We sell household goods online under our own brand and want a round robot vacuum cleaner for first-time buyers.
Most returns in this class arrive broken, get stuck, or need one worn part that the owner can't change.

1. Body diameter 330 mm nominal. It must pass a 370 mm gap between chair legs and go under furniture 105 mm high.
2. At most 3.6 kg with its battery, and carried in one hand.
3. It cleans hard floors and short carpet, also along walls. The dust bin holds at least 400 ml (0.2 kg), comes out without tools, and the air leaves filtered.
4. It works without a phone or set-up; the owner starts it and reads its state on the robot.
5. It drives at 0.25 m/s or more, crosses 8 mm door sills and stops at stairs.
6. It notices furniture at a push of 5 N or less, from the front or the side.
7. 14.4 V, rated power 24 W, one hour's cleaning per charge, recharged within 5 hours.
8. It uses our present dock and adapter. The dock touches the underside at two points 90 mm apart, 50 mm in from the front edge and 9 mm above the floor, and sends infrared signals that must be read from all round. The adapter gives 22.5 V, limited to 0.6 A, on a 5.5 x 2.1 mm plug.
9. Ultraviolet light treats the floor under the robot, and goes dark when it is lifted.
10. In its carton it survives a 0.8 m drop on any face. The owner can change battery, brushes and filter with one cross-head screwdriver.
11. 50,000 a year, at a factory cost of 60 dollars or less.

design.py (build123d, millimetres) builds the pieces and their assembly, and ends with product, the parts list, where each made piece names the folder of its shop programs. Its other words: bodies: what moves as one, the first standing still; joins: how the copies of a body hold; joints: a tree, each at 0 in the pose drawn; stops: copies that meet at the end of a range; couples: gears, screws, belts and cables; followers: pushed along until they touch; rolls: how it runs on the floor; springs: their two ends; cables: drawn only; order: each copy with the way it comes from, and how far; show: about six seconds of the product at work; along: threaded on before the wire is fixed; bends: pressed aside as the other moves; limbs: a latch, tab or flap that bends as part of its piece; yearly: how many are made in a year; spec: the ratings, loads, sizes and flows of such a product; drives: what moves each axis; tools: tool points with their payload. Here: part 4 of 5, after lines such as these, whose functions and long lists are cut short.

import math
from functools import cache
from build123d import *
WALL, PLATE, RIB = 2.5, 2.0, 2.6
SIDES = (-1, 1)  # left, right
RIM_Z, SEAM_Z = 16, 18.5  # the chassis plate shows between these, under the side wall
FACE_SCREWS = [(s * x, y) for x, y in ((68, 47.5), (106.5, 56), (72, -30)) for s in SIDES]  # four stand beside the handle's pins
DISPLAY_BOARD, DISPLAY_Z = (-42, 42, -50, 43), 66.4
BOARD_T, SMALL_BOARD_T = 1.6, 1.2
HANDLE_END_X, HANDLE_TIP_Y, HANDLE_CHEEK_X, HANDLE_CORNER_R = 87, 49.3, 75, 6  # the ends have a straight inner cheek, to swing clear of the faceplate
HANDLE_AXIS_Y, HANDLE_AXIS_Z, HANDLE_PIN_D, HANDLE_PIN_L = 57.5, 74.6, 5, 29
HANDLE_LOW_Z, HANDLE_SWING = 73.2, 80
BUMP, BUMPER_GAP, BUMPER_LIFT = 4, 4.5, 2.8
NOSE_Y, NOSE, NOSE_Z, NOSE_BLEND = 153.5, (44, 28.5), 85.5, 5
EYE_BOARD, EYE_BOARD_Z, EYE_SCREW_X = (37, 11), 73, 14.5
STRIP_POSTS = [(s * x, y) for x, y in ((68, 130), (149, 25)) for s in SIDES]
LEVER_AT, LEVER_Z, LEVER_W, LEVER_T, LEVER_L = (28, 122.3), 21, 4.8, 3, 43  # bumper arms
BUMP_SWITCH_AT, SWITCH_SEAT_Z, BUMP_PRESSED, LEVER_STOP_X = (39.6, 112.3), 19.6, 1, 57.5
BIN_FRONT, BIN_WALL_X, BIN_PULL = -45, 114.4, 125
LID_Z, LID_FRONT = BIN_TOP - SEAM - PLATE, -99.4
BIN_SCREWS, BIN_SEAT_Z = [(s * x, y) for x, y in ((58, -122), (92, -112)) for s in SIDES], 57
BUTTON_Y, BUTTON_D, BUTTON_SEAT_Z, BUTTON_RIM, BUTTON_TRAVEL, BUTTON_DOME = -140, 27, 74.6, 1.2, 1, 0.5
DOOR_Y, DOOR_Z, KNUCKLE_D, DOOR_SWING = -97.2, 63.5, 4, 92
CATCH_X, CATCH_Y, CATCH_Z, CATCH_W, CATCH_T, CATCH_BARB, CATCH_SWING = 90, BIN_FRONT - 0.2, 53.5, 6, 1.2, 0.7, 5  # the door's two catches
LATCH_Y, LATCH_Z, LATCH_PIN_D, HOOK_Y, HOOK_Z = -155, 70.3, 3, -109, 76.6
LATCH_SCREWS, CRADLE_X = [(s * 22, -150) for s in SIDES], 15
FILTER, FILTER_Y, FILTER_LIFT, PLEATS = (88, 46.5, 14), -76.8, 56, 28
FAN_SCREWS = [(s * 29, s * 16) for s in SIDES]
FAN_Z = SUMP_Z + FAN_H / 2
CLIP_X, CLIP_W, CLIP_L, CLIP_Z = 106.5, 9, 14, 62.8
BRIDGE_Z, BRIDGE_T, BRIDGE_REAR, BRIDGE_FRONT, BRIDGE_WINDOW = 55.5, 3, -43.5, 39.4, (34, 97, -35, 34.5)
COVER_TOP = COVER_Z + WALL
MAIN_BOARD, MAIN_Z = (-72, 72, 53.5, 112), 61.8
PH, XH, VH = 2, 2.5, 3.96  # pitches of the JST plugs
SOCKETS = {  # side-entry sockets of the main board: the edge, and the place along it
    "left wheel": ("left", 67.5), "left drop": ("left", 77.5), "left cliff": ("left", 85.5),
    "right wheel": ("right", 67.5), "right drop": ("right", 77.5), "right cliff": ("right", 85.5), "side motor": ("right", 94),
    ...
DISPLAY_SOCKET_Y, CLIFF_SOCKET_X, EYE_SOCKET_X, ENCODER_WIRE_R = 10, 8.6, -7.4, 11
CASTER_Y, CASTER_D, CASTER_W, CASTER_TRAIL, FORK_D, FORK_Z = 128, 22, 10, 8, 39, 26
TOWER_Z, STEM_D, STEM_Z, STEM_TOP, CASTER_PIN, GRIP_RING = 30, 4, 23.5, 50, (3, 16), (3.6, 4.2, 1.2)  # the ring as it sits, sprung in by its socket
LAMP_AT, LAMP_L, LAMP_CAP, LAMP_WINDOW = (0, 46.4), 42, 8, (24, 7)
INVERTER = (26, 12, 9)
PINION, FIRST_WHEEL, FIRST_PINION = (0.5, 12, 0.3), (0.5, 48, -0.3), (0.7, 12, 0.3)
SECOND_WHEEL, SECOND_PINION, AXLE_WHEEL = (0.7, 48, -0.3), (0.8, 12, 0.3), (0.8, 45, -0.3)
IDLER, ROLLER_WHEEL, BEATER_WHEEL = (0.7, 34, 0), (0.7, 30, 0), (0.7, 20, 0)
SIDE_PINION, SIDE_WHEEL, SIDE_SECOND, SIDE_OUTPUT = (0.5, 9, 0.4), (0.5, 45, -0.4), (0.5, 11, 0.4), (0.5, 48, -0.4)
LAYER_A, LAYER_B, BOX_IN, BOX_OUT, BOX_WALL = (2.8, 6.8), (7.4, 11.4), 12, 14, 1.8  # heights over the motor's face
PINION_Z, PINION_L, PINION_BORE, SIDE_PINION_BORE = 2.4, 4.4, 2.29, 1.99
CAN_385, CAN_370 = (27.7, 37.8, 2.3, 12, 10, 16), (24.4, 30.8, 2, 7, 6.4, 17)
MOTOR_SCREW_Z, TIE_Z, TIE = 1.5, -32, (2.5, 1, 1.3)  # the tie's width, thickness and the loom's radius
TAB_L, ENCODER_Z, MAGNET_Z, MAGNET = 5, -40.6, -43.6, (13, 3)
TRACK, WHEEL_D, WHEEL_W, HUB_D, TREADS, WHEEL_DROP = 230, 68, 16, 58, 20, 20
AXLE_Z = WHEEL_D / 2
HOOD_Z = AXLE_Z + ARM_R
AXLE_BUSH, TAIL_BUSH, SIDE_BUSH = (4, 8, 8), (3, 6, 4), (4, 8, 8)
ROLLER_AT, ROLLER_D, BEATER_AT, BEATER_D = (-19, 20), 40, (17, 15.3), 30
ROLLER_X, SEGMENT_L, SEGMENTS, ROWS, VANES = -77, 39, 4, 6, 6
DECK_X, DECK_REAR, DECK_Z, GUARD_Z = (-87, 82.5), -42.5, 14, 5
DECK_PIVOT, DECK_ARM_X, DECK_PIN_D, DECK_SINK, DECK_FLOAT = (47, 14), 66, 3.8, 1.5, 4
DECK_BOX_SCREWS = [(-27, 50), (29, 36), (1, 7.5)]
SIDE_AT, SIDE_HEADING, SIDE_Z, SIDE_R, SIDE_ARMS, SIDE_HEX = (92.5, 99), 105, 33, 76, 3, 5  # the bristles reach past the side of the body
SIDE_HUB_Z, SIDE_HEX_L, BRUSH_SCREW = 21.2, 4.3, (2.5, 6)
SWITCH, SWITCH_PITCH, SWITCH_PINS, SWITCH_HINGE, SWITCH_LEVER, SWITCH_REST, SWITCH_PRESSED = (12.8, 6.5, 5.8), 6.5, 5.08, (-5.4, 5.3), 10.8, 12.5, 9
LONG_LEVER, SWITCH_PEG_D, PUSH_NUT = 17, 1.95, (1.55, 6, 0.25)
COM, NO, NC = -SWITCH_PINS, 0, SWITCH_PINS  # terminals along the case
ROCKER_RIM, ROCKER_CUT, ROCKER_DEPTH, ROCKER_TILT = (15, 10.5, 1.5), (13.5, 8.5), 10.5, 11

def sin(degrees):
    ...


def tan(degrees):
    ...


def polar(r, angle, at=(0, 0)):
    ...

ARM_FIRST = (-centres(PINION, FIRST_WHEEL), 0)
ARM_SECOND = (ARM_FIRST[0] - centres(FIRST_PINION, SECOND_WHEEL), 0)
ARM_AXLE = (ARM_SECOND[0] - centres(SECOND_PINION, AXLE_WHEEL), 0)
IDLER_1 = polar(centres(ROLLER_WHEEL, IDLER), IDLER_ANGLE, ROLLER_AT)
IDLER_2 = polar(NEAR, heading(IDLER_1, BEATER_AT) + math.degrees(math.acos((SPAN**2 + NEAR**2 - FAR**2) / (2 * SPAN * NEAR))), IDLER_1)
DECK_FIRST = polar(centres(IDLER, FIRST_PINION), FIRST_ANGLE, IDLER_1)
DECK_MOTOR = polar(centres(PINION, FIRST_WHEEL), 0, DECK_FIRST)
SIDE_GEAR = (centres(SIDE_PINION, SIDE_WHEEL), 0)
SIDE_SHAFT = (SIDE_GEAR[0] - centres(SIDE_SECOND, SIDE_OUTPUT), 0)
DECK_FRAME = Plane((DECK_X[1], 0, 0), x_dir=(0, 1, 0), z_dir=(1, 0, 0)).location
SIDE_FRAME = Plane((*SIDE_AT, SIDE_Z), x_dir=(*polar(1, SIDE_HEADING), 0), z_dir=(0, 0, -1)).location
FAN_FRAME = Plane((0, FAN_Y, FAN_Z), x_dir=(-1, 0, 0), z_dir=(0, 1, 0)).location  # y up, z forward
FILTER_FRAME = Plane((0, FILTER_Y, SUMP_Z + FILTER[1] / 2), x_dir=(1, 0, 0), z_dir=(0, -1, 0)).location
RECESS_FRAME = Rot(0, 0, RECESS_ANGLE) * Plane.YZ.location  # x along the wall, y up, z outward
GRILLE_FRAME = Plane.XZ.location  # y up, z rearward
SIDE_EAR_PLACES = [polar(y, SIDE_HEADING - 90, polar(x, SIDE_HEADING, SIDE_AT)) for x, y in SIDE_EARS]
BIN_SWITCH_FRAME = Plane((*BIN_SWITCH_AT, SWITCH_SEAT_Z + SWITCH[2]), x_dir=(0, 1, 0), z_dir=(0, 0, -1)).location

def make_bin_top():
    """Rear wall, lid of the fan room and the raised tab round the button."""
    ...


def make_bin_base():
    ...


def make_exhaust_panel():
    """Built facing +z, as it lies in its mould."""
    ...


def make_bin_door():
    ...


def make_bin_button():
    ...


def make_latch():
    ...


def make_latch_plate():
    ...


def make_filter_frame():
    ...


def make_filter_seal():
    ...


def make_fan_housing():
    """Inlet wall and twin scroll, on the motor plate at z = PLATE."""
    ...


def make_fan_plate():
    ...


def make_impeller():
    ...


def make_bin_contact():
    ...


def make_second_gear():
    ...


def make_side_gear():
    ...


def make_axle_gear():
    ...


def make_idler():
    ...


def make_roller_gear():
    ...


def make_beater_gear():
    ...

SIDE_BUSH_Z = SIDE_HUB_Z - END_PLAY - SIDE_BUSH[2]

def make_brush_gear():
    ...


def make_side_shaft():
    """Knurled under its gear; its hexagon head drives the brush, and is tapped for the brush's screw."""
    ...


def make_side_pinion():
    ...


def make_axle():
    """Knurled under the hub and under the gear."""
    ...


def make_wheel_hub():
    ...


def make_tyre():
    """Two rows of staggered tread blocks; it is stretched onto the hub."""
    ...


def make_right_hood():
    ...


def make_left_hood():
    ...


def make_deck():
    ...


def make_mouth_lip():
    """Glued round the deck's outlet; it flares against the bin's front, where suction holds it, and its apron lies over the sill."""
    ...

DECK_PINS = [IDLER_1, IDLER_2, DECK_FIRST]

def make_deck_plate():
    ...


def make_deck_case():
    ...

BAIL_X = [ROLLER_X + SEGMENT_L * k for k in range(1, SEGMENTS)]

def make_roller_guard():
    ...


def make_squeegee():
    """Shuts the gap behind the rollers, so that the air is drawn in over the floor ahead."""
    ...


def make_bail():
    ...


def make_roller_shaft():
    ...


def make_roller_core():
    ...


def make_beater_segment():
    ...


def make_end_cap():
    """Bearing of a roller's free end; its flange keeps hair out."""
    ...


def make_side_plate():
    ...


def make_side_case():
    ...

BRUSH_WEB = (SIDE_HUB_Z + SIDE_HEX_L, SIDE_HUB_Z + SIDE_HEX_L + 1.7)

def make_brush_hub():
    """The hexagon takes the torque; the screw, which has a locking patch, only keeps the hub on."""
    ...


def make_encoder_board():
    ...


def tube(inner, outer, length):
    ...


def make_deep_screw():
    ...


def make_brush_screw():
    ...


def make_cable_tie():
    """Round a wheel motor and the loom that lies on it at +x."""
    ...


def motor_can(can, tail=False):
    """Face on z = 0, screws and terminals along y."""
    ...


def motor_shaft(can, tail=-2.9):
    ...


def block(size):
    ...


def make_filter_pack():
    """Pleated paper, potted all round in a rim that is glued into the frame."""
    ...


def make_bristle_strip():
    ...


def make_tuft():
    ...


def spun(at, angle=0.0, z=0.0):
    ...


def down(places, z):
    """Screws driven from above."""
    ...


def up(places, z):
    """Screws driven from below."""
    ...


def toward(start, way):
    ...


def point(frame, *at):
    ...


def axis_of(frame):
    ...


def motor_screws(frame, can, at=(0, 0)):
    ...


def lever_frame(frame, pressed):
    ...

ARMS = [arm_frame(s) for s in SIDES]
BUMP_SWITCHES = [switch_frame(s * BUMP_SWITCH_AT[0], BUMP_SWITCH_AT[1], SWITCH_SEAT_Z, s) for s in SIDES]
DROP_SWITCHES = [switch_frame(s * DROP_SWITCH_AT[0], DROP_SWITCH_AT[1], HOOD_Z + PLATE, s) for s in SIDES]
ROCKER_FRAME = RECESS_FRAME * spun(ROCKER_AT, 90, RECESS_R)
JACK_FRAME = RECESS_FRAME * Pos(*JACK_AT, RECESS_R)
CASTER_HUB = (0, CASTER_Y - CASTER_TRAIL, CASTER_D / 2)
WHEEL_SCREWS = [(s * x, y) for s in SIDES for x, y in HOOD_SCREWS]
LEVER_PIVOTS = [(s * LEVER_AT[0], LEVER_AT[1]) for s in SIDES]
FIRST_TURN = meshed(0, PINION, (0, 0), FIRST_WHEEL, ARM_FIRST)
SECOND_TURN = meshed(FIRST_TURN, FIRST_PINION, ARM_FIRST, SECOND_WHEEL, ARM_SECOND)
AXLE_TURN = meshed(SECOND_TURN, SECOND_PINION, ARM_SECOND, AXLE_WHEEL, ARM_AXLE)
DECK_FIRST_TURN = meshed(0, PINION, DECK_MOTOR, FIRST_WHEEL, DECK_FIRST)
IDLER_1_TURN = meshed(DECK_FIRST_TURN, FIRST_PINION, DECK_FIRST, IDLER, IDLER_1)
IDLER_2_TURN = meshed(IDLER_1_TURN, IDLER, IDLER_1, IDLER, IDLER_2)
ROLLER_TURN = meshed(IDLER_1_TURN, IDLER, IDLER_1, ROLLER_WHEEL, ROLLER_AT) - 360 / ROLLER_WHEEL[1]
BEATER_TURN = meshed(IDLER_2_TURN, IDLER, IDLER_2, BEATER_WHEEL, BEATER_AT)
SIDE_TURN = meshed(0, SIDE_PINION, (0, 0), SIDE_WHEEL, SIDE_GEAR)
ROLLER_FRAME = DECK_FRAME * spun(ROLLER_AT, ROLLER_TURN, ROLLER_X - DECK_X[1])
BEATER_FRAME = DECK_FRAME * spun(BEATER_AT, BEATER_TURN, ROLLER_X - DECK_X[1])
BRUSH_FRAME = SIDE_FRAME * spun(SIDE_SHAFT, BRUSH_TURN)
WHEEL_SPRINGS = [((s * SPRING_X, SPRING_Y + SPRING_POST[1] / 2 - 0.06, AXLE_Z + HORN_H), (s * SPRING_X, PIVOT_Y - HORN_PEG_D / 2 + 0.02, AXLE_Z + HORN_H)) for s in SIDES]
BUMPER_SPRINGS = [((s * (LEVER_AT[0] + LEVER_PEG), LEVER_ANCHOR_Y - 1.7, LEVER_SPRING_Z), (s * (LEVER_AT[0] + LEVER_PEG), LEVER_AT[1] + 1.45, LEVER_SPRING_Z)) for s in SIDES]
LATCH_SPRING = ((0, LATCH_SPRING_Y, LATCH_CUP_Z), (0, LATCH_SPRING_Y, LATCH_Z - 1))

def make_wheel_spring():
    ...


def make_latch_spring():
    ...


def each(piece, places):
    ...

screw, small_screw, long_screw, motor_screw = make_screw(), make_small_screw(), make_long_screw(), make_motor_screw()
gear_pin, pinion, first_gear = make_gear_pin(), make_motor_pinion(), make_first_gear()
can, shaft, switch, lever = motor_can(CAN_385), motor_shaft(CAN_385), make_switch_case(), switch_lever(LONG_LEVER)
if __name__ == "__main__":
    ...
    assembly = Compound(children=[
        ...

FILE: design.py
        *each(motor_shaft(CAN_385, MAGNET_Z - MAGNET[1]), ARMS),  # Wheel motor shaft
        *each(motor_screw, [p for f in ARMS for p in motor_screws(f, CAN_385)]),  # Wheel motor screw
        *each(make_encoder_board(), [f * Pos(0, 0, ENCODER_Z) * Rot(180, 0, 0) for f in ARMS]),  # Encoder board
        *each(tube(CAN_385[2] - 0.04, *MAGNET), [f * Pos(0, 0, MAGNET_Z - MAGNET[1]) for f in ARMS]),  # Encoder magnet
        *each(make_cable_tie(), [f * spun((0, 0), 90 * s, TIE_Z) for f, s in zip(ARMS, SIDES)]),  # Cable tie
        *each(pinion, [f * Pos(0, 0, PINION_Z) for f in ARMS + [DECK_FRAME * Pos(*DECK_MOTOR)]]),  # Motor pinion
        *each(first_gear, [f * spun(ARM_FIRST, FIRST_TURN) for f in ARMS] + [DECK_FRAME * spun(DECK_FIRST, DECK_FIRST_TURN)]),  # First gear
        *each(make_second_gear(), [f * spun(ARM_SECOND, SECOND_TURN) for f in ARMS]),  # Second gear
        *each(make_axle_gear(), [f * spun(ARM_AXLE, AXLE_TURN) for f in ARMS]),  # Axle gear
        *each(gear_pin, [f * Pos(*p) for f in ARMS for p in (ARM_FIRST, ARM_SECOND)]),  # Arm gear pin
        *each(make_axle(), [f * Pos(*ARM_AXLE) for f in ARMS]),  # Axle
        *each(tube(*AXLE_BUSH), [f * Pos(*ARM_AXLE, PLATE - AXLE_BUSH[2]) for f in ARMS]),  # Axle bush
        *each(tube(*TAIL_BUSH), [f * Pos(*ARM_AXLE, BOX_OUT - TAIL_BUSH[2]) for f in ARMS]),  # Tail bush
        *each(make_wheel_hub(), [f * Pos(*ARM_AXLE) for f in ARMS]),  # Wheel hub
        *each(make_tyre(), [f * Pos(*ARM_AXLE) for f in ARMS]),  # Tyre
        Location() * make_left_hood(),  # Left hood-1
        Location() * make_right_hood(),  # Right hood-1
        *each(screw, down(WHEEL_SCREWS, AXLE_Z + PLATE)),  # Hood screw
        *each(make_wheel_spring(), [toward(a, (0, 1, 0)) for a, _ in WHEEL_SPRINGS]),  # Wheel spring
        *each(switch, DROP_SWITCHES),  # Drop switch
        *each(lever, [lever_frame(f, 0) for f in DROP_SWITCHES]),  # Drop switch lever
        *each(tube(*PUSH_NUT), down([point(f, SWITCH_PITCH / 2, 0, 0)[:2] for f in [BIN_SWITCH_FRAME, *BUMP_SWITCHES]], SWITCH_SEAT_Z + SWITCH[2]) + down([point(f, SWITCH_PITCH / 2, 0, 0)[:2] for f in DROP_SWITCHES], HOOD_Z + PLATE + SWITCH[2])),  # Push nut
        Location() * make_deck(),  # Brush deck-1
        Plane.XZ.offset(-DECK_REAR).location * make_mouth_lip(),  # Mouth lip-1
        DECK_FRAME * make_deck_plate(),  # Deck plate-1
        DECK_FRAME * make_deck_case(),  # Deck case-1
        *each(long_screw, [DECK_FRAME * p for p in up(DECK_BOX_SCREWS[:2], 0.2 - RIB) + up(DECK_BOX_SCREWS[2:], 0)]),  # Deck case screw
        DECK_FRAME * Pos(*DECK_MOTOR) * can,  # Roller motor-1
        DECK_FRAME * Pos(*DECK_MOTOR) * shaft,  # Roller motor shaft-1
        *each(motor_screw, motor_screws(DECK_FRAME, CAN_385, DECK_MOTOR)),  # Roller motor screw
        *each(gear_pin, [DECK_FRAME * Pos(*p) for p in DECK_PINS]),  # Deck gear pin
        *each(make_idler(), [DECK_FRAME * spun(IDLER_1, IDLER_1_TURN), DECK_FRAME * spun(IDLER_2, IDLER_2_TURN)]),  # Idler
        DECK_FRAME * spun(ROLLER_AT, ROLLER_TURN) * make_roller_gear(),  # Roller gear-1
        DECK_FRAME * spun(BEATER_AT, BEATER_TURN) * make_beater_gear(),  # Beater gear-1
        *each(make_roller_shaft(), [f * Pos(0, 0, -0.4) for f in (ROLLER_FRAME, BEATER_FRAME)]),  # Roller shaft
        ROLLER_FRAME * make_roller_core(),  # Roller core-1
        *each(make_bristle_strip(), [ROLLER_FRAME * Rot(0, 0, 360 * k / ROWS) for k in range(ROWS)]),  # Bristle strip
        *each(make_beater_segment(), [BEATER_FRAME * Pos(0, 0, SEGMENT_L * k) * Rot(0, 0, 90 * (1 - k % 2)) for k in range(SEGMENTS)]),  # Beater segment
        *each(make_end_cap(), [Plane((ROLLER_X - 0.4, *p), x_dir=(0, 1, 0), z_dir=(-1, 0, 0)).location for p in (ROLLER_AT, BEATER_AT)]),  # End cap
        Location() * make_roller_guard(),  # Roller guard-1
        *each(make_bail(), [Pos(x, 0, 0) for x in BAIL_X]),  # Bail
        Location() * make_squeegee(),  # Squeegee-1
        SIDE_FRAME * make_side_plate(),  # Side plate-1
        SIDE_FRAME * make_side_case(),  # Side case-1
        *each(make_deep_screw(), down(SIDE_EAR_PLACES, SIDE_Z)),  # Side case screw
        SIDE_FRAME * motor_can(CAN_370),  # Side motor-1
        SIDE_FRAME * motor_shaft(CAN_370),  # Side motor shaft-1
        *each(motor_screw, motor_screws(SIDE_FRAME, CAN_370)),  # Side motor screw
        SIDE_FRAME * Pos(0, 0, PINION_Z) * make_side_pinion(),  # Side pinion-1
        SIDE_FRAME * Pos(*SIDE_GEAR) * gear_pin,  # Side gear pin-1
        SIDE_FRAME * spun(SIDE_GEAR, SIDE_TURN) * make_side_gear(),  # Side gear-1
        BRUSH_FRAME * make_side_shaft(),  # Side shaft-1
        BRUSH_FRAME * make_brush_gear(),  # Brush gear-1
        BRUSH_FRAME * Pos(0, 0, SIDE_BUSH_Z) * tube(*SIDE_BUSH),  # Side bush-1
        BRUSH_FRAME * make_brush_hub(),  # Brush hub-1
        *each(make_tuft(), [BRUSH_FRAME * Rot(0, 0, 360 * k / SIDE_ARMS) for k in range(SIDE_ARMS)]),  # Tuft
        BRUSH_FRAME * Pos(0, 0, BRUSH_WEB[1]) * make_brush_screw(),  # Brush screw-1
        Location() * make_bin_base(),  # Bin base-1
        Location() * make_bin_top(),  # Bin top-1
        *each(screw, up(BIN_SCREWS, BIN_SEAT_Z - PLATE)),  # Bin screw
        Location() * make_bin_door(),  # Bin door-1
        GRILLE_FRAME * make_exhaust_panel(),  # Exhaust panel-1
        Pos(0, BUTTON_Y) * make_bin_button(),  # Bin button-1
        Location() * make_latch(),  # Latch-1
        Location() * make_latch_plate(),  # Latch plate-1
        Pos(*LATCH_SPRING[0]) * make_latch_spring(),  # Latch spring-1
        *each(small_screw, up(LATCH_SCREWS, LID_Z - PLATE)),  # Latch screw
        *each(make_bin_contact(), [Pos(s * CLIP_X, BIN_FRONT - RIB / 2, CLIP_Z) * Rot(180, 0, 0) * Rot(0, 0, 90) for s in SIDES]),  # Bin contact
        FILTER_FRAME * make_filter_frame(),  # Filter frame-1
        FILTER_FRAME * Pos(0, 0, 1.5) * block((FILTER[0] - 4.4, FILTER[1] - 4.4, 0.3)),  # Filter net-1
        FILTER_FRAME * Pos(0, 0, 1.8) * make_filter_pack(),  # HEPA pack-1
        FILTER_FRAME * Pos(0, 0, FILTER[2]) * make_filter_seal(),  # Filter seal-1
        FAN_FRAME * make_fan_housing(),  # Fan housing-1
        FAN_FRAME * make_fan_plate(),  # Fan plate-1
        *each(long_screw, [FAN_FRAME * p for p in up(FAN_SCREWS, 0)]),  # Fan screw
        FAN_FRAME * can,  # Fan motor-1
        FAN_FRAME * shaft,  # Fan motor shaft-1
        *each(motor_screw, motor_screws(FAN_FRAME, CAN_385)),  # Fan motor screw
        FAN_FRAME * make_impeller(),  # Impeller-1
    ])


# ======== The product
def made(folder, material, finish, **more):
    return {"folder": folder, "material": material, "finish": finish, **more}


def bought(name, material, finish, grams, **more):
    return {"bought": name, "material": material, "finish": finish, "grams": grams, **more}


def motor(name, label, can, grams):
    holes = [{"male": False, "d": 2.5, "pitch": 0.45, "from": [0, s * can[5] / 2, 0], "to": [0, s * can[5] / 2, -3]} for s in SIDES]
    return {name: bought(label, "steel", "zinc steel", grams, threads=holes), f"{name} shaft": {"bought": label, "material": "steel", "finish": "steel"}}


def copies(name, *numbers):
    """copies("Pin", 3) are Pin-1 to Pin-3; copies("Pin", 4, 6) are Pin-4 to Pin-6."""
    first, last = (1, *numbers)[-2:]
    return [f"{name}-{k}" for k in range(first, last + 1)]


def put(names, way=(0, 0, 1), travel=100, **more):
    return {"put": [names] if isinstance(names, str) else names, "from": list(way), "travel": travel, **more}


def group(name, first, *steps):
    return {"group": name, "steps": [{"put": [first] if isinstance(first, str) else first}, *steps]}


def hinge(name, on, at, axis, span=None, **more):
    return {"name": name, "type": "hinge", "on": on, "moves": name, "at": list(at), "axis": list(axis), **({"range": span} if span else {}), **more}


def shaft_in(name, on, frame, at=(0, 0), z=7):
    return hinge(name, on, point(frame, *at, z), axis_of(frame))


def lever_of(name, frame, pressed):
    return hinge(name, "frame", point(frame, *SWITCH_HINGE, SWITCH[2] / 2), [-v for v in axis_of(frame)], [-pressed, 10.5 - pressed])


def gears(follows, drive, own, other, between):
    return {"follows": follows, "drive": drive, "ratio": -other[1] / own[1], "between": between}


def back(way):
    return [-v for v in way]


GLOSS, SATIN, INSIDE = "#121214 plastic", "#1b1b1d plastic", "#26262a plastic"
ACETAL, NYLON, FILLED, FRAME = "acetal (POM)", "PA6", "PA6-GF30", "PC-ABS V0"
SHORT_SWITCH, LONG_SWITCH = [f"microswitch 12.8 x 6.5 x 5.8, lever {length} mm, 3 A, solder pins" for length in (SWITCH_LEVER, LONG_LEVER)]
MICROSWITCHES = {"Bump switch": SHORT_SWITCH, "Drop switch": LONG_SWITCH, "Bin switch": LONG_SWITCH}
ROCKER = "rocker switch KCD11, 15 x 10.5, snap-in, 6 A at 24 V"
X, Y, Z, BELOW = (1, 0, 0), (0, 1, 0), (0, 0, 1), (0, 0, -1)
LEFT_RIGHT = list(zip((1, 2), ("left", "right"), SIDES, ARMS))
WHEEL_RATIO = FIRST_WHEEL[1] * SECOND_WHEEL[1] * AXLE_WHEEL[1] / (PINION[1] * FIRST_PINION[1] * SECOND_PINION[1])
ROLLER_RATIO = FIRST_WHEEL[1] * ROLLER_WHEEL[1] / (PINION[1] * FIRST_PINION[1])
SIDE_RATIO = SIDE_WHEEL[1] * SIDE_OUTPUT[1] / (SIDE_PINION[1] * SIDE_SECOND[1])

pieces = {
    "Chassis": made("chassis", FRAME, SATIN),
    "Bottom cover": made("bottom_cover", FRAME, SATIN),
    "Battery door": made("battery_door", FRAME, SATIN),
    "Bay roof": made("bay_roof", FRAME, INSIDE),
    "Bridge": made("bridge", FRAME, INSIDE),
    "Top shell": made("top_shell", "ABS", GLOSS),
    "Faceplate": made("faceplate", "ABS", GLOSS),
    "Handle": made("handle", "ABS", GLOSS),
    "Lens": made("lens", "acrylic", "clear"),
    "Bezel": made("bezel", "ABS", "#55544e plastic"),
    "Switch insert": made("switch_insert", "ABS", GLOSS),
    "Bumper": made("bumper", "ABS", SATIN),
    "Bumper strip": made("bumper_strip", "ABS", SATIN),
    "Bumper arm": made("bumper_arm", ACETAL, "white plastic"),
    "Receiver lens": made("receiver_lens", "PC", "clear"),
    "Receiver cap": made("receiver_cap", "ABS", SATIN),
    "Cliff window": made("cliff_window", "PC", "clear"),
    "Caster fork": made("caster_fork", NYLON, INSIDE),
    "Caster wheel": made("caster_wheel", ACETAL, "white plastic"),
    "Caster stem": made("caster_stem", "cold-heading steel C10C", "zinc steel"),
    "Caster pin": made("caster_pin", "cold-heading steel C10C", "zinc steel"),
    **{f"{name} gear pin": made("gear_pin", "cold-heading steel C10C", "zinc steel") for name in ("Arm", "Deck", "Side")},
    "Dock pad": made("dock_pad", FRAME, SATIN),
    "Left arm plate": made("left_arm_plate", FILLED, INSIDE),
    "Right arm plate": made("right_arm_plate", FILLED, INSIDE),
    "Arm case": made("arm_case", FRAME, INSIDE),
    "Left hood": made("left_hood", FRAME, INSIDE),
    "Right hood": made("right_hood", FRAME, INSIDE),
    "Wheel hub": made("wheel_hub", "ABS", "#55565a plastic"),
    "Tyre": made("tyre", "rubber NR", "black rubber"),
    "Axle": made("axle", "cold-heading steel C10C", "zinc steel"),
    "Motor pinion": made("motor_pinion", "brass C360", "brass"),
    "Side pinion": made("side_pinion", "brass C360", "brass"),
    "First gear": made("first_gear", ACETAL, "white plastic"),
    "Second gear": made("second_gear", NYLON, "#e6dfc4 plastic"),
    "Axle gear": made("axle_gear", ACETAL, "white plastic"),
    "Idler": made("idler", NYLON, "#e6dfc4 plastic"),
    "Roller gear": made("roller_gear", ACETAL, "white plastic"),
    "Beater gear": made("beater_gear", ACETAL, "white plastic"),
    "Side gear": made("side_gear", NYLON, "#e6dfc4 plastic"),
    "Brush gear": made("brush_gear", ACETAL, "white plastic"),
    "Side shaft": made("side_shaft", "cold-heading steel C10C", "zinc steel", threads=[{"male": False, "d": BRUSH_SCREW[0], "pitch": 0.45, "from": [0, 0, BRUSH_WEB[0]], "to": [0, 0, BRUSH_WEB[0] - BRUSH_SCREW[1]]}]),
    "Brush deck": made("deck", FRAME, "#55565a plastic"),
    "Deck plate": made("deck_plate", FRAME, INSIDE),
    "Deck case": made("deck_case", FRAME, INSIDE),
    "Roller guard": made("roller_guard", "ABS", "#55565a plastic"),
    "Squeegee": made("squeegee", "rubber EPDM", "black rubber"),
    "Mouth lip": made("mouth_lip", "rubber EPDM", "black rubber"),
    "Bail": made("bail", "stainless steel 304", "stainless steel"),
    "Roller shaft": made("roller_shaft", "free-cutting steel 11SMnPb30", "zinc steel"),
    "Roller core": made("roller_core", "PVC", "#55565a plastic"),
    "Beater segment": made("beater_segment", "rubber NR", "#6b6f74 rubber"),
    "End cap": made("end_cap", ACETAL, "yellow plastic"),
    "Side plate": made("side_plate", FRAME, INSIDE),
    "Side case": made("side_case", FRAME, INSIDE),
    "Brush hub": made("brush_hub", NYLON, SATIN),
    "Bin base": made("bin_base", "PC", SATIN),
    "Bin top": made("bin_top", "ABS", SATIN),
    "Bin door": made("bin_door", "PC", "clear"),
    "Exhaust panel": made("exhaust_panel", "ABS", SATIN),
    "Bin button": made("bin_button", "ABS", SATIN),
    "Latch": made("latch", ACETAL, INSIDE),
    "Latch plate": made("latch_plate", "ABS", INSIDE),
    "Filter frame": made("filter_frame", "ABS", "#b03a3a plastic"),
    "Filter seal": made("filter_seal", "foam", "dark grey foam"),
    "Fan housing": made("fan_housing", "ABS", INSIDE),
    "Fan plate": made("fan_plate", "ABS", INSIDE),
    "Impeller": made("impeller", FILLED, "#55565a plastic"),
    "Bin contact": made("bin_contact", "phosphor bronze", "nickel", flexible=True),
    "Contact leaf": made("contact_leaf", "phosphor bronze", "nickel", flexible=True),
    "Dock plate": made("dock_plate", "phosphor bronze", "nickel", flexible=True),
    "Wheel spring": made("wheel_spring", "spring steel", "steel"),
    "Bumper spring": made("bumper_spring", "spring steel", "steel"),
    "Latch spring": made("latch_spring", "spring steel", "steel"),
    "Battery spring": made("battery_spring", "phosphor bronze", "nickel", flexible=True),
    "Key spring": made("key_spring", "stainless steel 304", "stainless steel"),
    **{name: made(name.lower().replace(" ", "_"), "FR4", "green") for name in ("Main board", "Display board", "Cliff board", "Receiver board", "Encoder board")},
    **motor("Wheel motor", "small brushed DC motor 385, 24 V, 9000 rpm, with knurled shaft and encoder tail", CAN_385, 75),
    **motor("Roller motor", "small brushed DC motor 385, 12 V, 9500 rpm, with knurled shaft", CAN_385, 75),
    **motor("Fan motor", "small brushed DC motor 385, 14.4 V, 15000 rpm, with knurled shaft", CAN_385, 75),
    **motor("Side motor", "small brushed DC motor 370, 14.4 V, 5600 rpm, with knurled shaft", CAN_370, 51),
    **{name: bought(label, "pbt", "black plastic", 0.5) for name, label in MICROSWITCHES.items()},
    **{f"{name} lever": bought(label, "stainless steel 301", "stainless steel", 0.1) for name, label in MICROSWITCHES.items()},
    "Push nut": bought("toothed push-on retaining washer 2 x 6", "spring steel", "blackened steel", 0.05, flexible=True),
    "Cable tie": bought("cable tie 2.5 x 160, nylon, 80 N", "pa66", "white plastic", 0.45, flexible=True),
    "Power switch": bought(ROCKER, "pa66", "black plastic", 1.4),
    "Power rocker": bought(ROCKER, "pa66", "black plastic", 0.5),
    "Charging socket": {"bought": "JACK 5.5x2.1", "finish": "black plastic"},
    "Socket nut": {"bought": "ISO4035 M8x1"},
    "Battery": bought("NiMH battery pack 14.4 V 1800 mAh, 12 sub-C cells, with thermistor, resettable fuse and three contact plates", "steel", "#2b4fa0 plastic", 550),
    "Display": bought("segment LCD 3.0 inch with blue backlight, 5 V", "glass", "#4a5563 plastic", 24),
    "UV lamp": bought("cold-cathode UV-C lamp 5 x 42, 1 W, with silicone end caps", "glass", "white plastic", 3),
    "Lamp window": bought("quartz glass plate 28 x 11 x 1", "glass", "clear", 0.7),
    "Lamp driver": bought("potted cold-cathode inverter, 10 to 18 V, 1.5 W", "epoxy", "black plastic", 6),
    "Encoder magnet": bought("bonded ferrite encoder magnet 13 x 2.3 x 3, 8 poles", "ferrite", "dark grey plastic", 1.4),
    "Axle bush": bought("sintered bronze bush 4 x 8 x 8", "sintered bronze", "bronze", 2),
    "Tail bush": bought("sintered bronze bush 3 x 6 x 4", "sintered bronze", "bronze", 0.6),

    "Side bush": bought("sintered bronze bush 4 x 8 x 8", "sintered bronze", "bronze", 2),
    "Bristle strip": bought("nylon strip brush 14 x 156 on a dovetail back", "PA6", "#1d2f6b plastic", 2.5),
    "Tuft": bought("nylon bristle bundle 68 long", "PA6", "#c9c9c9 plastic", 0.4),
    "HEPA pack": bought("pleated HEPA filter pack 84 x 42 x 12, potted in its rim", "paper", "white paper", 7),
    "Filter net": bought("nylon filter mesh 84 x 42", "PA6", "white plastic", 0.4),
    "Arm washer": bought("large washer 2.7 x 8 x 0.8", "steel", "zinc steel", 0.3),
    "Caster clip": bought("split grip ring for a 4 mm caster stem, hardened, 3.8 x 4.4 x 1.2 when free", "spring steel", "blackened steel", 0.03, flexible=True),
    **{f"{name} screw": {"bought": "TAPPING 2.9x9.5"} for name in ("Shell", "Cover", "Door", "Bridge", "Strip", "Hood", "Bin")},
    **{f"{name} screw": {"bought": "TAPPING 2.9x13"} for name in ("Wing", "Side case")},
    **{f"{name} screw": {"bought": "TAPPING 2.2x6.5"} for name in ("Display", "Faceplate", "Board", "Cliff", "Contact", "Receiver", "Arm", "Latch")},
    **{f"{name} screw": {"bought": "TAPPING 2.2x9.5"} for name in ("Arm case", "Deck case", "Fan")},
    **{f"{name} motor screw": {"bought": "ISO7045 M2.5x4"} for name in ("Wheel", "Roller", "Side", "Fan")},  # with a locking patch on the thread
    "Brush screw": {"bought": "ISO7045 M2.5x6"},  # likewise
}

bodies = {
    "frame": ["Chassis-1"],
    "handle": ["Handle-1"],
    "rocker": ["Power rocker-1"],
    "bin switch": ["Bin switch lever-1"],
    "caster swivel": ["Caster fork-1", "Caster stem-1", "Caster pin-1"],
    "caster wheel": ["Caster wheel-1"],
    "bumper": ["Bumper-1", "Bumper strip-1", *copies("Strip screw", 4), "Receiver lens-1", "Receiver cap-1", "Receiver board-1", *copies("Receiver screw", 2)],
    "deck": ["Brush deck-1", "Deck plate-1", "Deck case-1", *copies("Deck case screw", 3), "Roller motor-1", *copies("Roller motor screw", 2), *copies("Deck gear pin", 3), *copies("End cap", 2), "Roller guard-1", *copies("Bail", 3), "Squeegee-1", "Mouth lip-1"],
    "roller": ["Roller gear-1", "Roller shaft-1", "Roller core-1", *copies("Bristle strip", ROWS)],
    "beater": ["Beater gear-1", "Roller shaft-2", *copies("Beater segment", SEGMENTS)],
    "first idler": ["Idler-1"],
    "second idler": ["Idler-2"],
    "deck gear": ["First gear-3"],
    "roller rotor": ["Roller motor shaft-1", "Motor pinion-3"],
    "side brush": ["Side shaft-1", "Brush gear-1", "Brush hub-1", *copies("Tuft", SIDE_ARMS), "Brush screw-1"],
    "side gear": ["Side gear-1"],
    "side rotor": ["Side motor shaft-1", "Side pinion-1"],
    "bin": ["Bin base-1", "Bin top-1", *copies("Bin screw", 4), "Exhaust panel-1", "Latch plate-1", "Latch spring-1", *copies("Latch screw", 2), *copies("Bin contact", 2), "Fan housing-1", "Fan plate-1", *copies("Fan screw", 2), "Fan motor-1", *copies("Fan motor screw", 2)],
    "bin door": ["Bin door-1"],
    "filter": ["Filter frame-1", "Filter net-1", "HEPA pack-1", "Filter seal-1"],  # changed as one cartridge
    "button": ["Bin button-1"],
    "latch": ["Latch-1"],
    "fan": ["Fan motor shaft-1", "Impeller-1"],
}
joins = [
    ["Lens-1", "Top shell-1", "glue"], ["Bezel-1", "Top shell-1", "glue"], ["Display-1", "Display board-1", "solder"],  # by pins that aren't drawn
    # Each key spring ends in a tail that is soldered through its board
    *[[name, "Display board-1", "solder"] for name in copies("Key spring", 3)],
    *[[name, "Main board-1", "solder"] for name in copies("Battery spring", 3)],
    ["Power switch-1", "Switch insert-1", "snap"], ["Lamp driver-1", "Chassis-1", "glue"],
    *[[name, "Chassis-1", "clamp"] for name in copies("Push nut", 3)],
    *[[name, "Bottom cover-1", "glue"] for name in ["Lamp window-1", *copies("Cliff window", 8)]],
    *[[f"Dock plate-{k}", f"Dock pad-{k}", "clamp"] for k in (1, 2)],
    ["Caster stem-1", "Caster fork-1", "press"], ["Caster pin-1", "Caster fork-1", "press"], ["Caster clip-1", "Chassis-1", "press"],
    ["Receiver lens-1", "Bumper-1", "glue"], ["Receiver cap-1", "Receiver lens-1", "glue"],
    ["Motor pinion-3", "Roller motor shaft-1", "press"], ["Roller core-1", "Roller shaft-1", "press"],
    *[[name, "Deck plate-1", "press"] for name in copies("Deck gear pin", 3)],
    *[[name, "Roller core-1", "press"] for name in copies("Bristle strip", ROWS)],
    *[[name, "Roller shaft-2", "press"] for name in copies("Beater segment", SEGMENTS)],
    *[[name, "Roller guard-1", "glue"] for name in copies("Bail", 3)],
    ["Roller guard-1", "Brush deck-1", "snap"], ["Squeegee-1", "Roller guard-1", "glue"], ["Mouth lip-1", "Brush deck-1", "glue"],
    ["Side pinion-1", "Side motor shaft-1", "press"], ["Side gear pin-1", "Side plate-1", "press"], ["Side bush-1", "Side case-1", "press"], ["Brush gear-1", "Side shaft-1", "press"],
    *[[name, "Brush hub-1", "glue"] for name in copies("Tuft", SIDE_ARMS)],
    *[[name, "Bin base-1", "clamp"] for name in copies("Bin contact", 2)],
    ["Filter net-1", "Filter frame-1", "glue"], ["HEPA pack-1", "Filter frame-1", "glue"], ["Filter seal-1", "Filter frame-1", "glue"],
    ["Impeller-1", "Fan motor shaft-1", "press"],
]
CATCHES = {"left catch": -1, "right catch": 1}
limbs = [
    {"name": name, "of": "Bin door-1", "box": [[s * CATCH_X - CATCH_W, CATCH_Y - CATCH_BARB - 0.1, CATCH_Z - 3], [s * CATCH_X + CATCH_W, CATCH_Y + CATCH_T + 0.2, DOOR_Z - 0.1]], "at": [s * CATCH_X, CATCH_Y + CATCH_T / 2, DOOR_Z], "axis": X, "range": [0, CATCH_SWING]}
    for name, s in CATCHES.items()
]
UNLATCHED = {"button": BUTTON_TRAVEL, "bin": BIN_PULL, **dict.fromkeys(CATCHES, CATCH_SWING)}
ARM_REST = -math.degrees(0.2 / (LEVER_STOP_X + 1 - LEVER_AT[0]))
LATCH_SWING = math.degrees(math.atan(BUTTON_TRAVEL / (BUTTON_Y - 0.7 - LATCH_Y)))
joints = [
    hinge("handle", "frame", (HANDLE_END_X, HANDLE_AXIS_Y, HANDLE_AXIS_Z), X, [0, HANDLE_SWING], holds_by="hand"),
    hinge("rocker", "frame", point(ROCKER_FRAME, 0, 0, ROCKER_RIM[2] / 2), axis_of(ROCKER_FRAME * Rot(-90, 0, 0)), [0, 2 * ROCKER_TILT], holds_by=["Power switch-1", "Power rocker-1"]),
    lever_of("bin switch", BIN_SWITCH_FRAME, SWITCH_PRESSED),
    hinge("caster swivel", "frame", (0, CASTER_Y, TOWER_Z + 4), Z),
    hinge("caster wheel", "caster swivel", CASTER_HUB, X),
    # Struck off centre or from the side, the bumper also yaws and shifts in its slots, so that one switch trips first
    {"name": "bumper", "type": "slide", "on": "frame", "moves": "bumper", "at": [0, STRIP_POSTS[0][1], RIM_Z], "axis": back(Y), "range": [0, BUMP]},
    hinge("deck", "frame", (0, *DECK_PIVOT), back(X), [-DECK_SINK, DECK_FLOAT], holds_by="load", lifted=True),  # it rides on its rollers, and hangs on its lugs when the floor falls away
    shaft_in("roller", "deck", DECK_FRAME, ROLLER_AT),
    shaft_in("beater", "deck", DECK_FRAME, BEATER_AT),
    shaft_in("first idler", "deck", DECK_FRAME, IDLER_1),
    shaft_in("second idler", "deck", DECK_FRAME, IDLER_2),
    shaft_in("deck gear", "deck", DECK_FRAME, DECK_FIRST),
    shaft_in("roller rotor", "deck", DECK_FRAME, DECK_MOTOR, 0),
    shaft_in("side brush", "frame", SIDE_FRAME, SIDE_SHAFT, 18),
    shaft_in("side gear", "frame", SIDE_FRAME, SIDE_GEAR),
    shaft_in("side rotor", "frame", SIDE_FRAME, z=0),
    {"name": "bin", "type": "slide", "on": "frame", "moves": "bin", "at": [0, -80, RIM_Z], "axis": back(Y), "range": [0, BIN_PULL], "comes_out": True, "after": {"button": BUTTON_TRAVEL}},
    hinge("bin door", "bin", (0, DOOR_Y, DOOR_Z), X, [0, DOOR_SWING], after=UNLATCHED, holds_by=["Bin door-1", "Bin base-1"]),
    {"name": "filter", "type": "slide", "on": "bin", "moves": "filter", "at": [0, FILTER_Y - FILTER[2] / 2, FAN_Z], "axis": Z, "range": [0, FILTER_LIFT], "comes_out": True, "after": {**UNLATCHED, "bin door": DOOR_SWING}, "holds_by": "hand"},
    {"name": "button", "type": "slide", "on": "bin", "moves": "button", "at": [0, BUTTON_Y, BUTTON_SEAT_Z + 2], "axis": BELOW, "range": [0, BUTTON_TRAVEL]},
    hinge("latch", "bin", (0, LATCH_Y, LATCH_Z), back(X), [0, LATCH_SWING + 0.15]),
    shaft_in("fan", "bin", FAN_FRAME, z=0),
]
couples = [
    gears("first idler", "roller", IDLER, ROLLER_WHEEL, ["Idler-1", "Roller gear-1"]),
    gears("second idler", "first idler", IDLER, IDLER, ["Idler-2", "Idler-1"]),
    gears("beater", "second idler", BEATER_WHEEL, IDLER, ["Beater gear-1", "Idler-2"]),
    gears("deck gear", "first idler", FIRST_PINION, IDLER, ["First gear-3", "Idler-1"]),
    gears("roller rotor", "deck gear", PINION, FIRST_WHEEL, ["Motor pinion-3", "First gear-3"]),
    gears("side gear", "side brush", SIDE_SECOND, SIDE_OUTPUT, ["Side gear-1", "Brush gear-1"]),
    gears("side rotor", "side gear", SIDE_PINION, SIDE_WHEEL, ["Side pinion-1", "Side gear-1"]),
]
followers = [
    {"joint": "latch", "between": ["Latch-1", "Bin button-1"], "toward": -1},
    {"joint": "bin switch", "between": ["Bin switch lever-1", "Bin base-1"], "toward": -1},
]
stops = [
    {"joint": "handle", "at": HANDLE_SWING, "between": ["Handle-1", "Top shell-1"]},
    *[{"joint": "bumper", "at": at, "between": ["Bumper strip-1", "Chassis-1"]} for at in (0, BUMP)],
    {"joint": "deck", "at": -DECK_SINK, "between": ["Brush deck-1", "Bottom cover-1"]},
    {"joint": "deck", "at": DECK_FLOAT, "between": ["Brush deck-1", "Bridge-1"]},
    {"joint": "button", "at": 0, "between": ["Bin button-1", "Bin top-1"]},
    {"joint": "button", "at": BUTTON_TRAVEL, "between": ["Bin button-1", "Latch plate-1"]},
]
springs = [{"copy": "Latch spring-1", "from": ["bin", LATCH_SPRING[0]], "to": ["latch", LATCH_SPRING[1]]}]
# The gearboxes pass about 90% a stage; the roller's motor is pulsed down to 12 V and the fan's to 12.8 V, and the 24 V wheel motors get 14.4 V.
drives = [
    {"joint": "roller", "by": ["Roller motor-1", "Roller motor shaft-1"], "rated": round(0.008 * ROLLER_RATIO * 0.9**3, 3), "peak": round(0.05 * ROLLER_RATIO * 0.9**3, 2), "speed": round(9500 * 6 / ROLLER_RATIO)},
    {"joint": "side brush", "by": ["Side motor-1", "Side motor shaft-1"], "rated": round(0.0015 * SIDE_RATIO * 0.9**2, 3), "peak": round(0.015 * SIDE_RATIO * 0.9**2, 2), "speed": round(5600 * 6 / SIDE_RATIO)},
    {"joint": "fan", "by": ["Fan motor-1", "Fan motor shaft-1"], "rated": 0.0045, "peak": 0.035, "speed": 13500 * 6},
]
wheel_steps = []
for k, name, side, frame in LEFT_RIGHT:
    plate, hood, out = f"{name.title()} arm plate-1", f"{name.title()} hood-1", axis_of(frame)
    pins, motor_fixings, case_screws = copies("Arm gear pin", 2 * k - 1, 2 * k), copies("Wheel motor screw", 2 * k - 1, 2 * k), copies("Arm case screw", 3 * k - 2, 3 * k)
    bodies |= {
        f"{name} arm": [plate, f"Arm case-{k}", *case_screws, f"Wheel motor-{k}", *motor_fixings, f"Encoder board-{k}", f"Cable tie-{k}", *pins, f"Axle bush-{k}", f"Tail bush-{k}"],
        f"{name} wheel": [f"Wheel hub-{k}", f"Tyre-{k}", f"Axle-{k}", f"Axle gear-{k}"],
        f"{name} second gear": [f"Second gear-{k}"],
        f"{name} first gear": [f"First gear-{k}"],
        f"{name} rotor": [f"Wheel motor shaft-{k}", f"Motor pinion-{k}", f"Encoder magnet-{k}"],
        f"{name} drop switch": [f"Drop switch lever-{k}"],
        f"{name} bumper arm": [f"Bumper arm-{k}"],
        f"{name} bump switch": [f"Bump switch lever-{k}"],
    }
    joins += [
        *[[pin, plate, "press"] for pin in pins], [f"Axle bush-{k}", plate, "press"], [f"Tail bush-{k}", f"Arm case-{k}", "press"],
        [f"Encoder board-{k}", f"Wheel motor-{k}", "solder"], [f"Motor pinion-{k}", f"Wheel motor shaft-{k}", "press"], [f"Encoder magnet-{k}", f"Wheel motor shaft-{k}", "press"],
        [f"Axle gear-{k}", f"Axle-{k}", "press"], [f"Wheel hub-{k}", f"Axle-{k}", "press"], [f"Tyre-{k}", f"Wheel hub-{k}", "press"],
        [f"Push nut-{k + 3}", hood, "clamp"], [f"Cable tie-{k}", f"Wheel motor-{k}", "tie"],
    ]
    joints += [
        hinge(f"{name} arm", "frame", point(frame, 0, 0, 0), X, [0, WHEEL_DROP], lifted=True),
        hinge(f"{name} wheel", f"{name} arm", point(frame, *ARM_AXLE, -WHEEL_W / 2 - 1), X),
        hinge(f"{name} second gear", f"{name} arm", point(frame, *ARM_SECOND, 7), X),
        hinge(f"{name} first gear", f"{name} arm", point(frame, *ARM_FIRST, 7), X),
        hinge(f"{name} rotor", f"{name} arm", point(frame, 0, 0, 0), X),
        lever_of(f"{name} drop switch", DROP_SWITCHES[k - 1], 0),
        hinge(f"{name} bumper arm", "frame", (*LEVER_PIVOTS[k - 1], LEVER_Z + LEVER_T / 2), (0, 0, -side), [ARM_REST, 6]),
        lever_of(f"{name} bump switch", BUMP_SWITCHES[k - 1], BUMP_PRESSED),
    ]
    couples += [
        gears(f"{name} second gear", f"{name} wheel", SECOND_PINION, AXLE_WHEEL, [f"Second gear-{k}", f"Axle gear-{k}"]),
        gears(f"{name} first gear", f"{name} second gear", FIRST_PINION, SECOND_WHEEL, [f"First gear-{k}", f"Second gear-{k}"]),
        gears(f"{name} rotor", f"{name} first gear", PINION, FIRST_WHEEL, [f"Motor pinion-{k}", f"First gear-{k}"]),
    ]
    followers += [
        {"joint": f"{name} drop switch", "between": [f"Drop switch lever-{k}", plate], "toward": -1},
        {"joint": f"{name} bumper arm", "between": [f"Bumper arm-{k}", "Bumper strip-1"], "toward": -1},
        {"joint": f"{name} bump switch", "between": [f"Bump switch lever-{k}", f"Bumper arm-{k}"], "toward": -1},
    ]
    stops += [{"joint": f"{name} arm", "at": at, "between": [plate, hood]} for at in (0, WHEEL_DROP)]
    stops += [{"joint": f"{name} bumper arm", "at": ARM_REST, "between": [f"Bumper arm-{k}", "Chassis-1"]}]
    springs += [
        {"copy": f"Wheel spring-{k}", "from": ["frame", WHEEL_SPRINGS[k - 1][0]], "to": [f"{name} arm", WHEEL_SPRINGS[k - 1][1]]},
        {"copy": f"Bumper spring-{k}", "from": ["frame", BUMPER_SPRINGS[k - 1][0]], "to": [f"{name} bumper arm", BUMPER_SPRINGS[k - 1][1]]},
    ]
    drives += [{"joint": f"{name} wheel", "by": [f"Wheel motor-{k}", f"Wheel motor shaft-{k}"], "rated": round(0.0048 * WHEEL_RATIO * 0.9**3, 2), "peak": round(0.028 * WHEEL_RATIO * 0.9**3, 1), "speed": round(5100 * 6 / WHEEL_RATIO)}]
    wheel_steps += [
        group(f"{name} axle", f"Axle-{k}", put(f"Axle gear-{k}", out, 20)),
        group(f"{name} case", f"Arm case-{k}", put(f"Tail bush-{k}", back(out), 20)),
        group(f"{name} tyre", f"Wheel hub-{k}", put(f"Tyre-{k}", out, 25)),
        group(
            f"{name} drive", plate,
            put([f"Axle bush-{k}", *pins], out, 25),
            put([f"Wheel motor-{k}", f"Wheel motor shaft-{k}"], back(out), 25),
            put(motor_fixings, out, 25), put(f"Motor pinion-{k}", out, 25),
            put(f"Encoder board-{k}", back(out), 15), put(f"Encoder magnet-{k}", back(out), 15), {"put": [f"Cable tie-{k}"], "in_place": "tied"},
            put(f"@{name} axle", out, 40), put(f"First gear-{k}", out, 25), put(f"Second gear-{k}", out, 25),
            put(f"@{name} case", out, 25), put(case_screws, back(out), 60), put(f"@{name} tyre", back(out), 60),
        ),
        put(f"@{name} drive"), put(hood), put(copies("Hood screw", 3 * k - 2, 3 * k)),
        put(f"Wheel spring-{k}"), put([f"Drop switch-{k}", f"Drop switch lever-{k}"]), put(f"Push nut-{k + 3}"),
    ]

OUTWARD = axis_of(RECESS_FRAME)
ROLLER_PATH = [[-5.5, 0, 0], [0, 0, -60]]
DOOR_IN = {"put": ["Bin door-1"], "turn": {"at": [0, CATCH_Y, CATCH_Z - 1], "axis": back(X), "angle": 9}, "path": [[0, 1.2, 0], [0, 0, 60]]}  # catches first
order = [
    {"put": ["Chassis-1"]},
    group("caster", "Caster fork-1", put("Caster stem-1", BELOW, 40), put("Caster wheel-1", BELOW, 30), put("Caster pin-1", X, 40), put("Caster clip-1", Z, 12)),
    put("@caster", BELOW, 60),
    put(copies("Cliff board", 4)), put(copies("Cliff screw", 4)), put("Lamp driver-1"),
    put(copies("Contact leaf", 2)), put(copies("Contact screw", 2)), put(["Bin switch-1", "Bin switch lever-1"]),
    *[put([f"Bump switch-{k}", f"Bump switch lever-{k}"]) for k in (1, 2)], put(copies("Push nut", 3)),
    put(copies("Bumper arm", 2)), put(copies("Arm washer", 2)), put(copies("Arm screw", 2)), put(copies("Bumper spring", 2)),
    group("recess", "Switch insert-1", put(["Power switch-1", "Power rocker-1"], OUTWARD, 30), put("Charging socket-1", OUTWARD, 30), put("Socket nut-1", back(OUTWARD), 30)),
    put("@recess"),
    group("side motor", "Side plate-1", put("Side gear pin-1", BELOW, 20), put(["Side motor-1", "Side motor shaft-1"], Z, 20), put(copies("Side motor screw", 2), BELOW, 20), put("Side pinion-1", BELOW, 20), put("Side gear-1", BELOW, 20)),
    group("side case", "Side case-1", put("Side bush-1", BELOW, 20), put("Side shaft-1", BELOW, 30), put("Brush gear-1", Z, 20)),
    put("@side case"), put("@side motor"), put(copies("Side case screw", 2)),
    *wheel_steps,
    put("Bridge-1"), put(copies("Bridge screw", 2)),
    group(
        "roller drive", "Deck plate-1",
        put(copies("Deck gear pin", 3), X, 25), put(["Roller motor-1", "Roller motor shaft-1"], back(X), 25), put(copies("Roller motor screw", 2), X, 25),
        put("Motor pinion-3", X, 25), put("First gear-3", X, 25), put("Idler-1", X, 25), put("Idler-2", X, 25), put("Roller gear-1", X, 25), put("Beater gear-1", X, 25),
        put("Deck case-1", X, 25), put("Deck case screw-3", back(X), 25),
    ),
    group("deck", "Brush deck-1", put("@roller drive", X, 60), put(copies("Deck case screw", 2), back(X), 15), put("Mouth lip-1", back(Y), 15)),
    put("@deck", BELOW),
    put("UV lamp-1", BELOW, 40), put("Bumper strip-1", BELOW),
    *[step for k in (1, 2) for step in (group(f"dock {k}", f"Dock pad-{k}", put(f"Dock plate-{k}", BELOW, 20)), put(f"@dock {k}", BELOW, 30))],
    group("bottom", "Bottom cover-1", put(["Lamp window-1", *copies("Cliff window", 8)], Z, 20)),
    put("@bottom", BELOW, 40), put(copies("Cover screw", 6), BELOW, 40),
    # Every lead now lies in the open chassis, and is plugged into the main board before the lid goes on
    group("main board", "Main board-1", put(copies("Battery spring", 3), BELOW, 20)),
    put("@main board"), put(copies("Board screw", 4)), put("Bay roof-1"),
    group(
        "fan", "Fan plate-1",
        put(["Fan motor-1", "Fan motor shaft-1"], back(Y), 25), put(copies("Fan motor screw", 2), Y, 25), put("Impeller-1", Y, 25),
        put("Fan housing-1", Y, 25), put(copies("Fan screw", 2), back(Y), 55),
    ),
    group("filter", "Filter frame-1", put("Filter net-1", back(Y), 20), put("HEPA pack-1", back(Y), 20), put("Filter seal-1", back(Y), 20)),
    group("latch plate", "Latch plate-1", put("Latch spring-1", Z, 25), put("Latch-1", Z, 25)),
    group("bin top", "Bin top-1", put("Exhaust panel-1", BELOW, 60), put("Bin button-1", BELOW, 70), put("@latch plate", BELOW, 70), put(copies("Latch screw", 2), BELOW, 60)),
    group("bin", "Bin base-1", put("@fan"), put(copies("Bin contact", 2)), put("@filter"), DOOR_IN, put("@bin top"), put(copies("Bin screw", 4), BELOW)),
    put("@bin", back(Y), BIN_PULL + 10),
    group("display", "Display board-1", put("Display-1", Z, 20), put(copies("Key spring", 3), Z, 20)),
    group(
        "lid", "Top shell-1",
        put("Lens-1", Z, 20), put("Handle-1", Z, 30), put("Faceplate-1", Z, 30), put(copies("Faceplate screw", len(FACE_SCREWS)), BELOW, 70),
        put("Bezel-1", BELOW, 70), put("@display", BELOW, 70), put(copies("Display screw", 4), BELOW, 70),
    ),
    put("@lid"), put([*copies("Shell screw", 4), *copies("Wing screw", 2)], BELOW),
    group("bumper", "Bumper-1", put("Receiver lens-1", BELOW, 80), put("Receiver cap-1", Z, 20), put("Receiver board-1", BELOW, 80), put(copies("Receiver screw", 2), BELOW, 80)),
    put("@bumper"), put(copies("Strip screw", 4), BELOW),
    put("Battery-1", BELOW), put("Battery door-1", BELOW, 40), put(copies("Door screw", 2), BELOW, 40),
    group("bristle roller", "Roller core-1", put("Roller shaft-1", X, 180), put(copies("Bristle strip", ROWS), back(X), 170), put("End cap-1", back(X), 20)),
    group("beater", "Roller shaft-2", *[put(name, X, 170) for name in copies("Beater segment", SEGMENTS)], put("End cap-2", back(X), 20)),
    {"put": ["@bristle roller"], "path": ROLLER_PATH}, {"put": ["@beater"], "path": ROLLER_PATH},
    group("guard", "Roller guard-1", put(copies("Bail", 3), BELOW, 20), put("Squeegee-1", back(Y), 20)),
    {"put": ["@guard"], "turn": {"at": [DECK_X[1], 0, GUARD_Z], "axis": back(Y), "angle": 8}, "path": [[-1.2, 0, 0], [0, 0, -40]]},  # toes first
    group("side brush", "Brush hub-1", put(copies("Tuft", SIDE_ARMS), BELOW, 15)),
    put("@side brush", BELOW, 30), put("Brush screw-1", BELOW, 30),
]


def route(d, way):
    """Straight runs from corner to corner, bent at 3.4 diameters. A name on the way says which body holds what follows."""
    corners, body = [], "frame"
    for item in way:
        if isinstance(item, str):
            body = item
        else:
            corners.append((body, Vector(item)))
    runs = [(b - a).normalized() for (_, a), (_, b) in zip(corners, corners[1:])]
    through = [(*corners[0], runs[0])]
    for (body, at), before, after in zip(corners[1:], runs, runs[1:]):
        reach = 3.4 * d * tan(before.get_angle(after) / 2)
        through += [(body, at - before * reach, before), (body, at + after * reach, after)]
    return through + [(*corners[-1], runs[-1])]


def core(d, colour, through):
    return {"d": d, "finish": f"{colour} rubber", "through": [[body, [round(v, 2) for v in at], [round(v, 3) for v in run]] for body, at, run in through]}


def wire(d, colour, *way):
    return core(d, colour, route(d, way))


def loom(d, colours, *way, across=(1, 1, 1), ends=None):
    """Cores laid round one way. 'across' points to the first core at the far end, where 'ends' may name each core's terminal."""
    r = 0.51 * d / sin(180 / len(colours))
    through = route(d + r / 3, way)
    sides = [Vector(across).project_to_plane(Plane((0, 0, 0), z_dir=through[-1][2])).normalized()]
    for (_, _, after), (_, _, before) in zip(through[::-1], through[-2::-1]):
        turn = after.cross(before)
        sides.insert(0, sides[0].rotate(Axis((0, 0, 0), turn), after.get_angle(before)) if turn.length > 1e-6 else sides[0])
    cores = []
    for k, colour in enumerate(colours):
        x, y = polar(r, 360 * k / len(colours))
        laid = [(body, at + side * x + run.cross(side) * y, run) for (body, at, run), side in zip(through, sides)]
        if ends:
            laid[-1] = (laid[-1][0], Vector(ends[k]), laid[-1][2])
        cores.append(core(d, colour, laid))
    return cores


def pair(terminals, *way, d=1.1, colours=("white", "black"), pitch=PH):
    """Two cores from neighbouring pins of a socket to two terminals."""
    a, b = map(Vector, terminals)
    cores = loom(d, colours, *way, (a + b) / 2, across=a - b, ends=terminals)
    first, second = [Vector(lead["through"][0][1]) for lead in cores]
    beside = Vector(cores[0]["through"][0][2]).cross(Vector(Z)).normalized()
    for lead, s in zip(cores, SIDES if (second - first).dot(beside) > 0 else SIDES[::-1]):
        lead["through"][0][1] = [round(v, 2) for v in Vector(way[0]) + beside * s * pitch / 2]
    return cores


def plug(name, out=0.0, beside=0.0):
    """A socket of the main board: its contacts, or the place that lies 'out' ahead of its mouth."""
    (edge, along), (left, right, rear, front) = SOCKETS[name], MAIN_BOARD
    out = out or (-11 if name in ("switch", "roller", "fan") else -5)  # VH sockets are deeper
    x, y = {"left": (left - out, along + beside), "right": (right + out, along + beside), "front": (along + beside, front + out), "rear": (along + beside, rear - out)}[edge]
    return (x, y, PLUG_Z)


def above(at, z):
    return (at[0], at[1], z)


# Rails
#   14.4 V, 1.66 A running, 4 A fuse: NiMH pack, contact leaves, fuse, "switch" cable (10 A plug) to the rocker switch, which stops every drive
#   5 V, 0.08 A: TPS54202 step-down, fed from the switched pack or from the dock; it shuts off under 11.2 V, and so spares the cells
#   0.6 A from a 22.5 V constant-current adapter: dock plates ("dock" sockets) or charging socket ("charger"), AO3401A, diode and PTC into the pack, with the rocker on or off; 4.8 h
# Loads and sensors                driver or input                                 socket
#   wheel motors, 0.25 A (1.2 A)   DRV8870 bridges, which also brake               left wheel, right wheel
#   wheel encoders                 interrupt inputs                                left wheel, right wheel
#   roller motor, 0.4 A (4.3 A)    IRF7403, shunt for the jam cut-off, 1.1 A PTC   roller (three ways, the middle one empty, unlike the switch's two)
#   fan motor, 0.51 A (4.5 A)      likewise, over leaves and bin contacts          fan (likewise)
#   side motor, 0.1 A (0.7 A)      AO3400A, 0.2 A PTC                              side motor
#   UV lamp, 0.12 A                likewise, off if a drop switch is open          lamp
#   drop, bump and bin switches    inputs with pull-ups                            left and right drop, left and right bump, bin switch
#   four cliff sensors             pulsed by an AO3401A, read lit and dark         left, right and both front cliffs
#   infrared receiver              interrupt input                                 receiver (four ways, one empty, so its plug fits no cliff socket)
#   display, backlight and keys    I2C                                             display
# The motors start on a ramp, and a wheel motor is cut off when its encoder has stood still for 0.5 s. A broken lead reads as a dropped wheel (COM and NC), a missing bin (COM and NO) or a cliff.
# Leads end in their sockets without the keyed JST plugs that they carry
PLUG_Z = MAIN_Z + BOARD_T + 2.6
LANE_X, LANE_Y, LANE_Z = 99.7, -40.4, 59.6  # the harness runs between bridge and wheel hoods, and behind them
DECK_WIRE_Z, LOOM_Z = BRIDGE_Z + 1.2, AXLE_Z + CAN_385[0] / 2 + TIE[2]
POWER, SENSOR = ("red", "black"), ("red", "yellow", "black")
DISPLAY_PLUG = (DISPLAY_BOARD[0] + 5, DISPLAY_SOCKET_Y, DISPLAY_Z - 2.4)
EYE_PLUG = (EYE_SOCKET_X, NOSE_Y - 1 - EYE_BOARD[1] / 2 + 5, EYE_BOARD_Z - 2.4)
EYE_LOOP = [(29, 120, PLUG_Z), (29, 129.5, PLUG_Z), (-29, 129.5, PLUG_Z), (-29, 139, PLUG_Z)]  # long enough to plug in with the bumper off
DRIVER_TOP = COVER_TOP + LAMP_CAP + PLATE + INVERTER[2]
BIN_TERMINALS = [point(BIN_SWITCH_FRAME, x, -3.6, SWITCH[2] / 2 - 0.6) for x in (COM, NO)]
BIN_DROP = (BIN_TERMINALS[0][0], BIN_TERMINALS[0][1] + SWITCH_PINS / 2)
cables = [
    *loom(0.8, (*SENSOR, "white", "green", "blue"), DISPLAY_PLUG, (-52, DISPLAY_SOCKET_Y, DISPLAY_PLUG[2]), (-52, 28, 61), above(plug("display", 25.5), 61), above(plug("display", 11), 61), plug("display", 3), plug("display")),
    *loom(1, SENSOR, plug("receiver"), plug("receiver", 8), *EYE_LOOP, "bumper", (EYE_PLUG[0], EYE_LOOP[-1][1], EYE_PLUG[2]), EYE_PLUG),
    *loom(1.1, POWER, plug("lamp"), plug("lamp", 7), above(plug("lamp", 7), DRIVER_TOP), across=back(X)),
    *pair(BIN_TERMINALS, plug("bin switch"), above(plug("bin switch", 12), LANE_Z + 3), (-LANE_X, MAIN_BOARD[2] - 12, LANE_Z + 3), (-LANE_X, LANE_Y, LANE_Z + 3), (BIN_DROP[0], LANE_Y, LANE_Z + 3), above(BIN_DROP, LANE_Z + 3)),
]
ROCKER_TERMINALS = [point(ROCKER_FRAME, x, y, -ROCKER_DEPTH - 4) for x, y in ((5.4, 0.4), (0, 2.15))]
JACK_TERMINALS = [point(JACK_FRAME, 0, 3.25, z) for z in (-9.5, -12.3)]  # sleeve (minus) and centre pin (plus)
SWITCH_WAY = [plug("switch"), plug("switch", -2), above(plug("switch", 12.5), LANE_Z + 2.8), (LANE_X, 41, LANE_Z + 2.8)]
CHARGER_WAY = [plug("charger"), plug("charger", 2), above(plug("charger", 10), 61), above(plug("charger", 17), 61), (66, 36.5, 61), (80, 36.5, LANE_Z + 6.6), (LANE_X, 36.5, LANE_Z + 6.6)]
for terminals, way, d, pitch, colours in ((ROCKER_TERMINALS, SWITCH_WAY, 1.6, VH, POWER), (JACK_TERMINALS, CHARGER_WAY, 1.2, XH, POWER[::-1])):
    end, z = [sum(v) / 2 for v in zip(*terminals)], way[-1][2]
    cables += pair(terminals, *way, (LANE_X, LANE_Y + 2, z), (end[0], LANE_Y + 2, z), above(end, z), d=d, colours=colours, pitch=pitch)
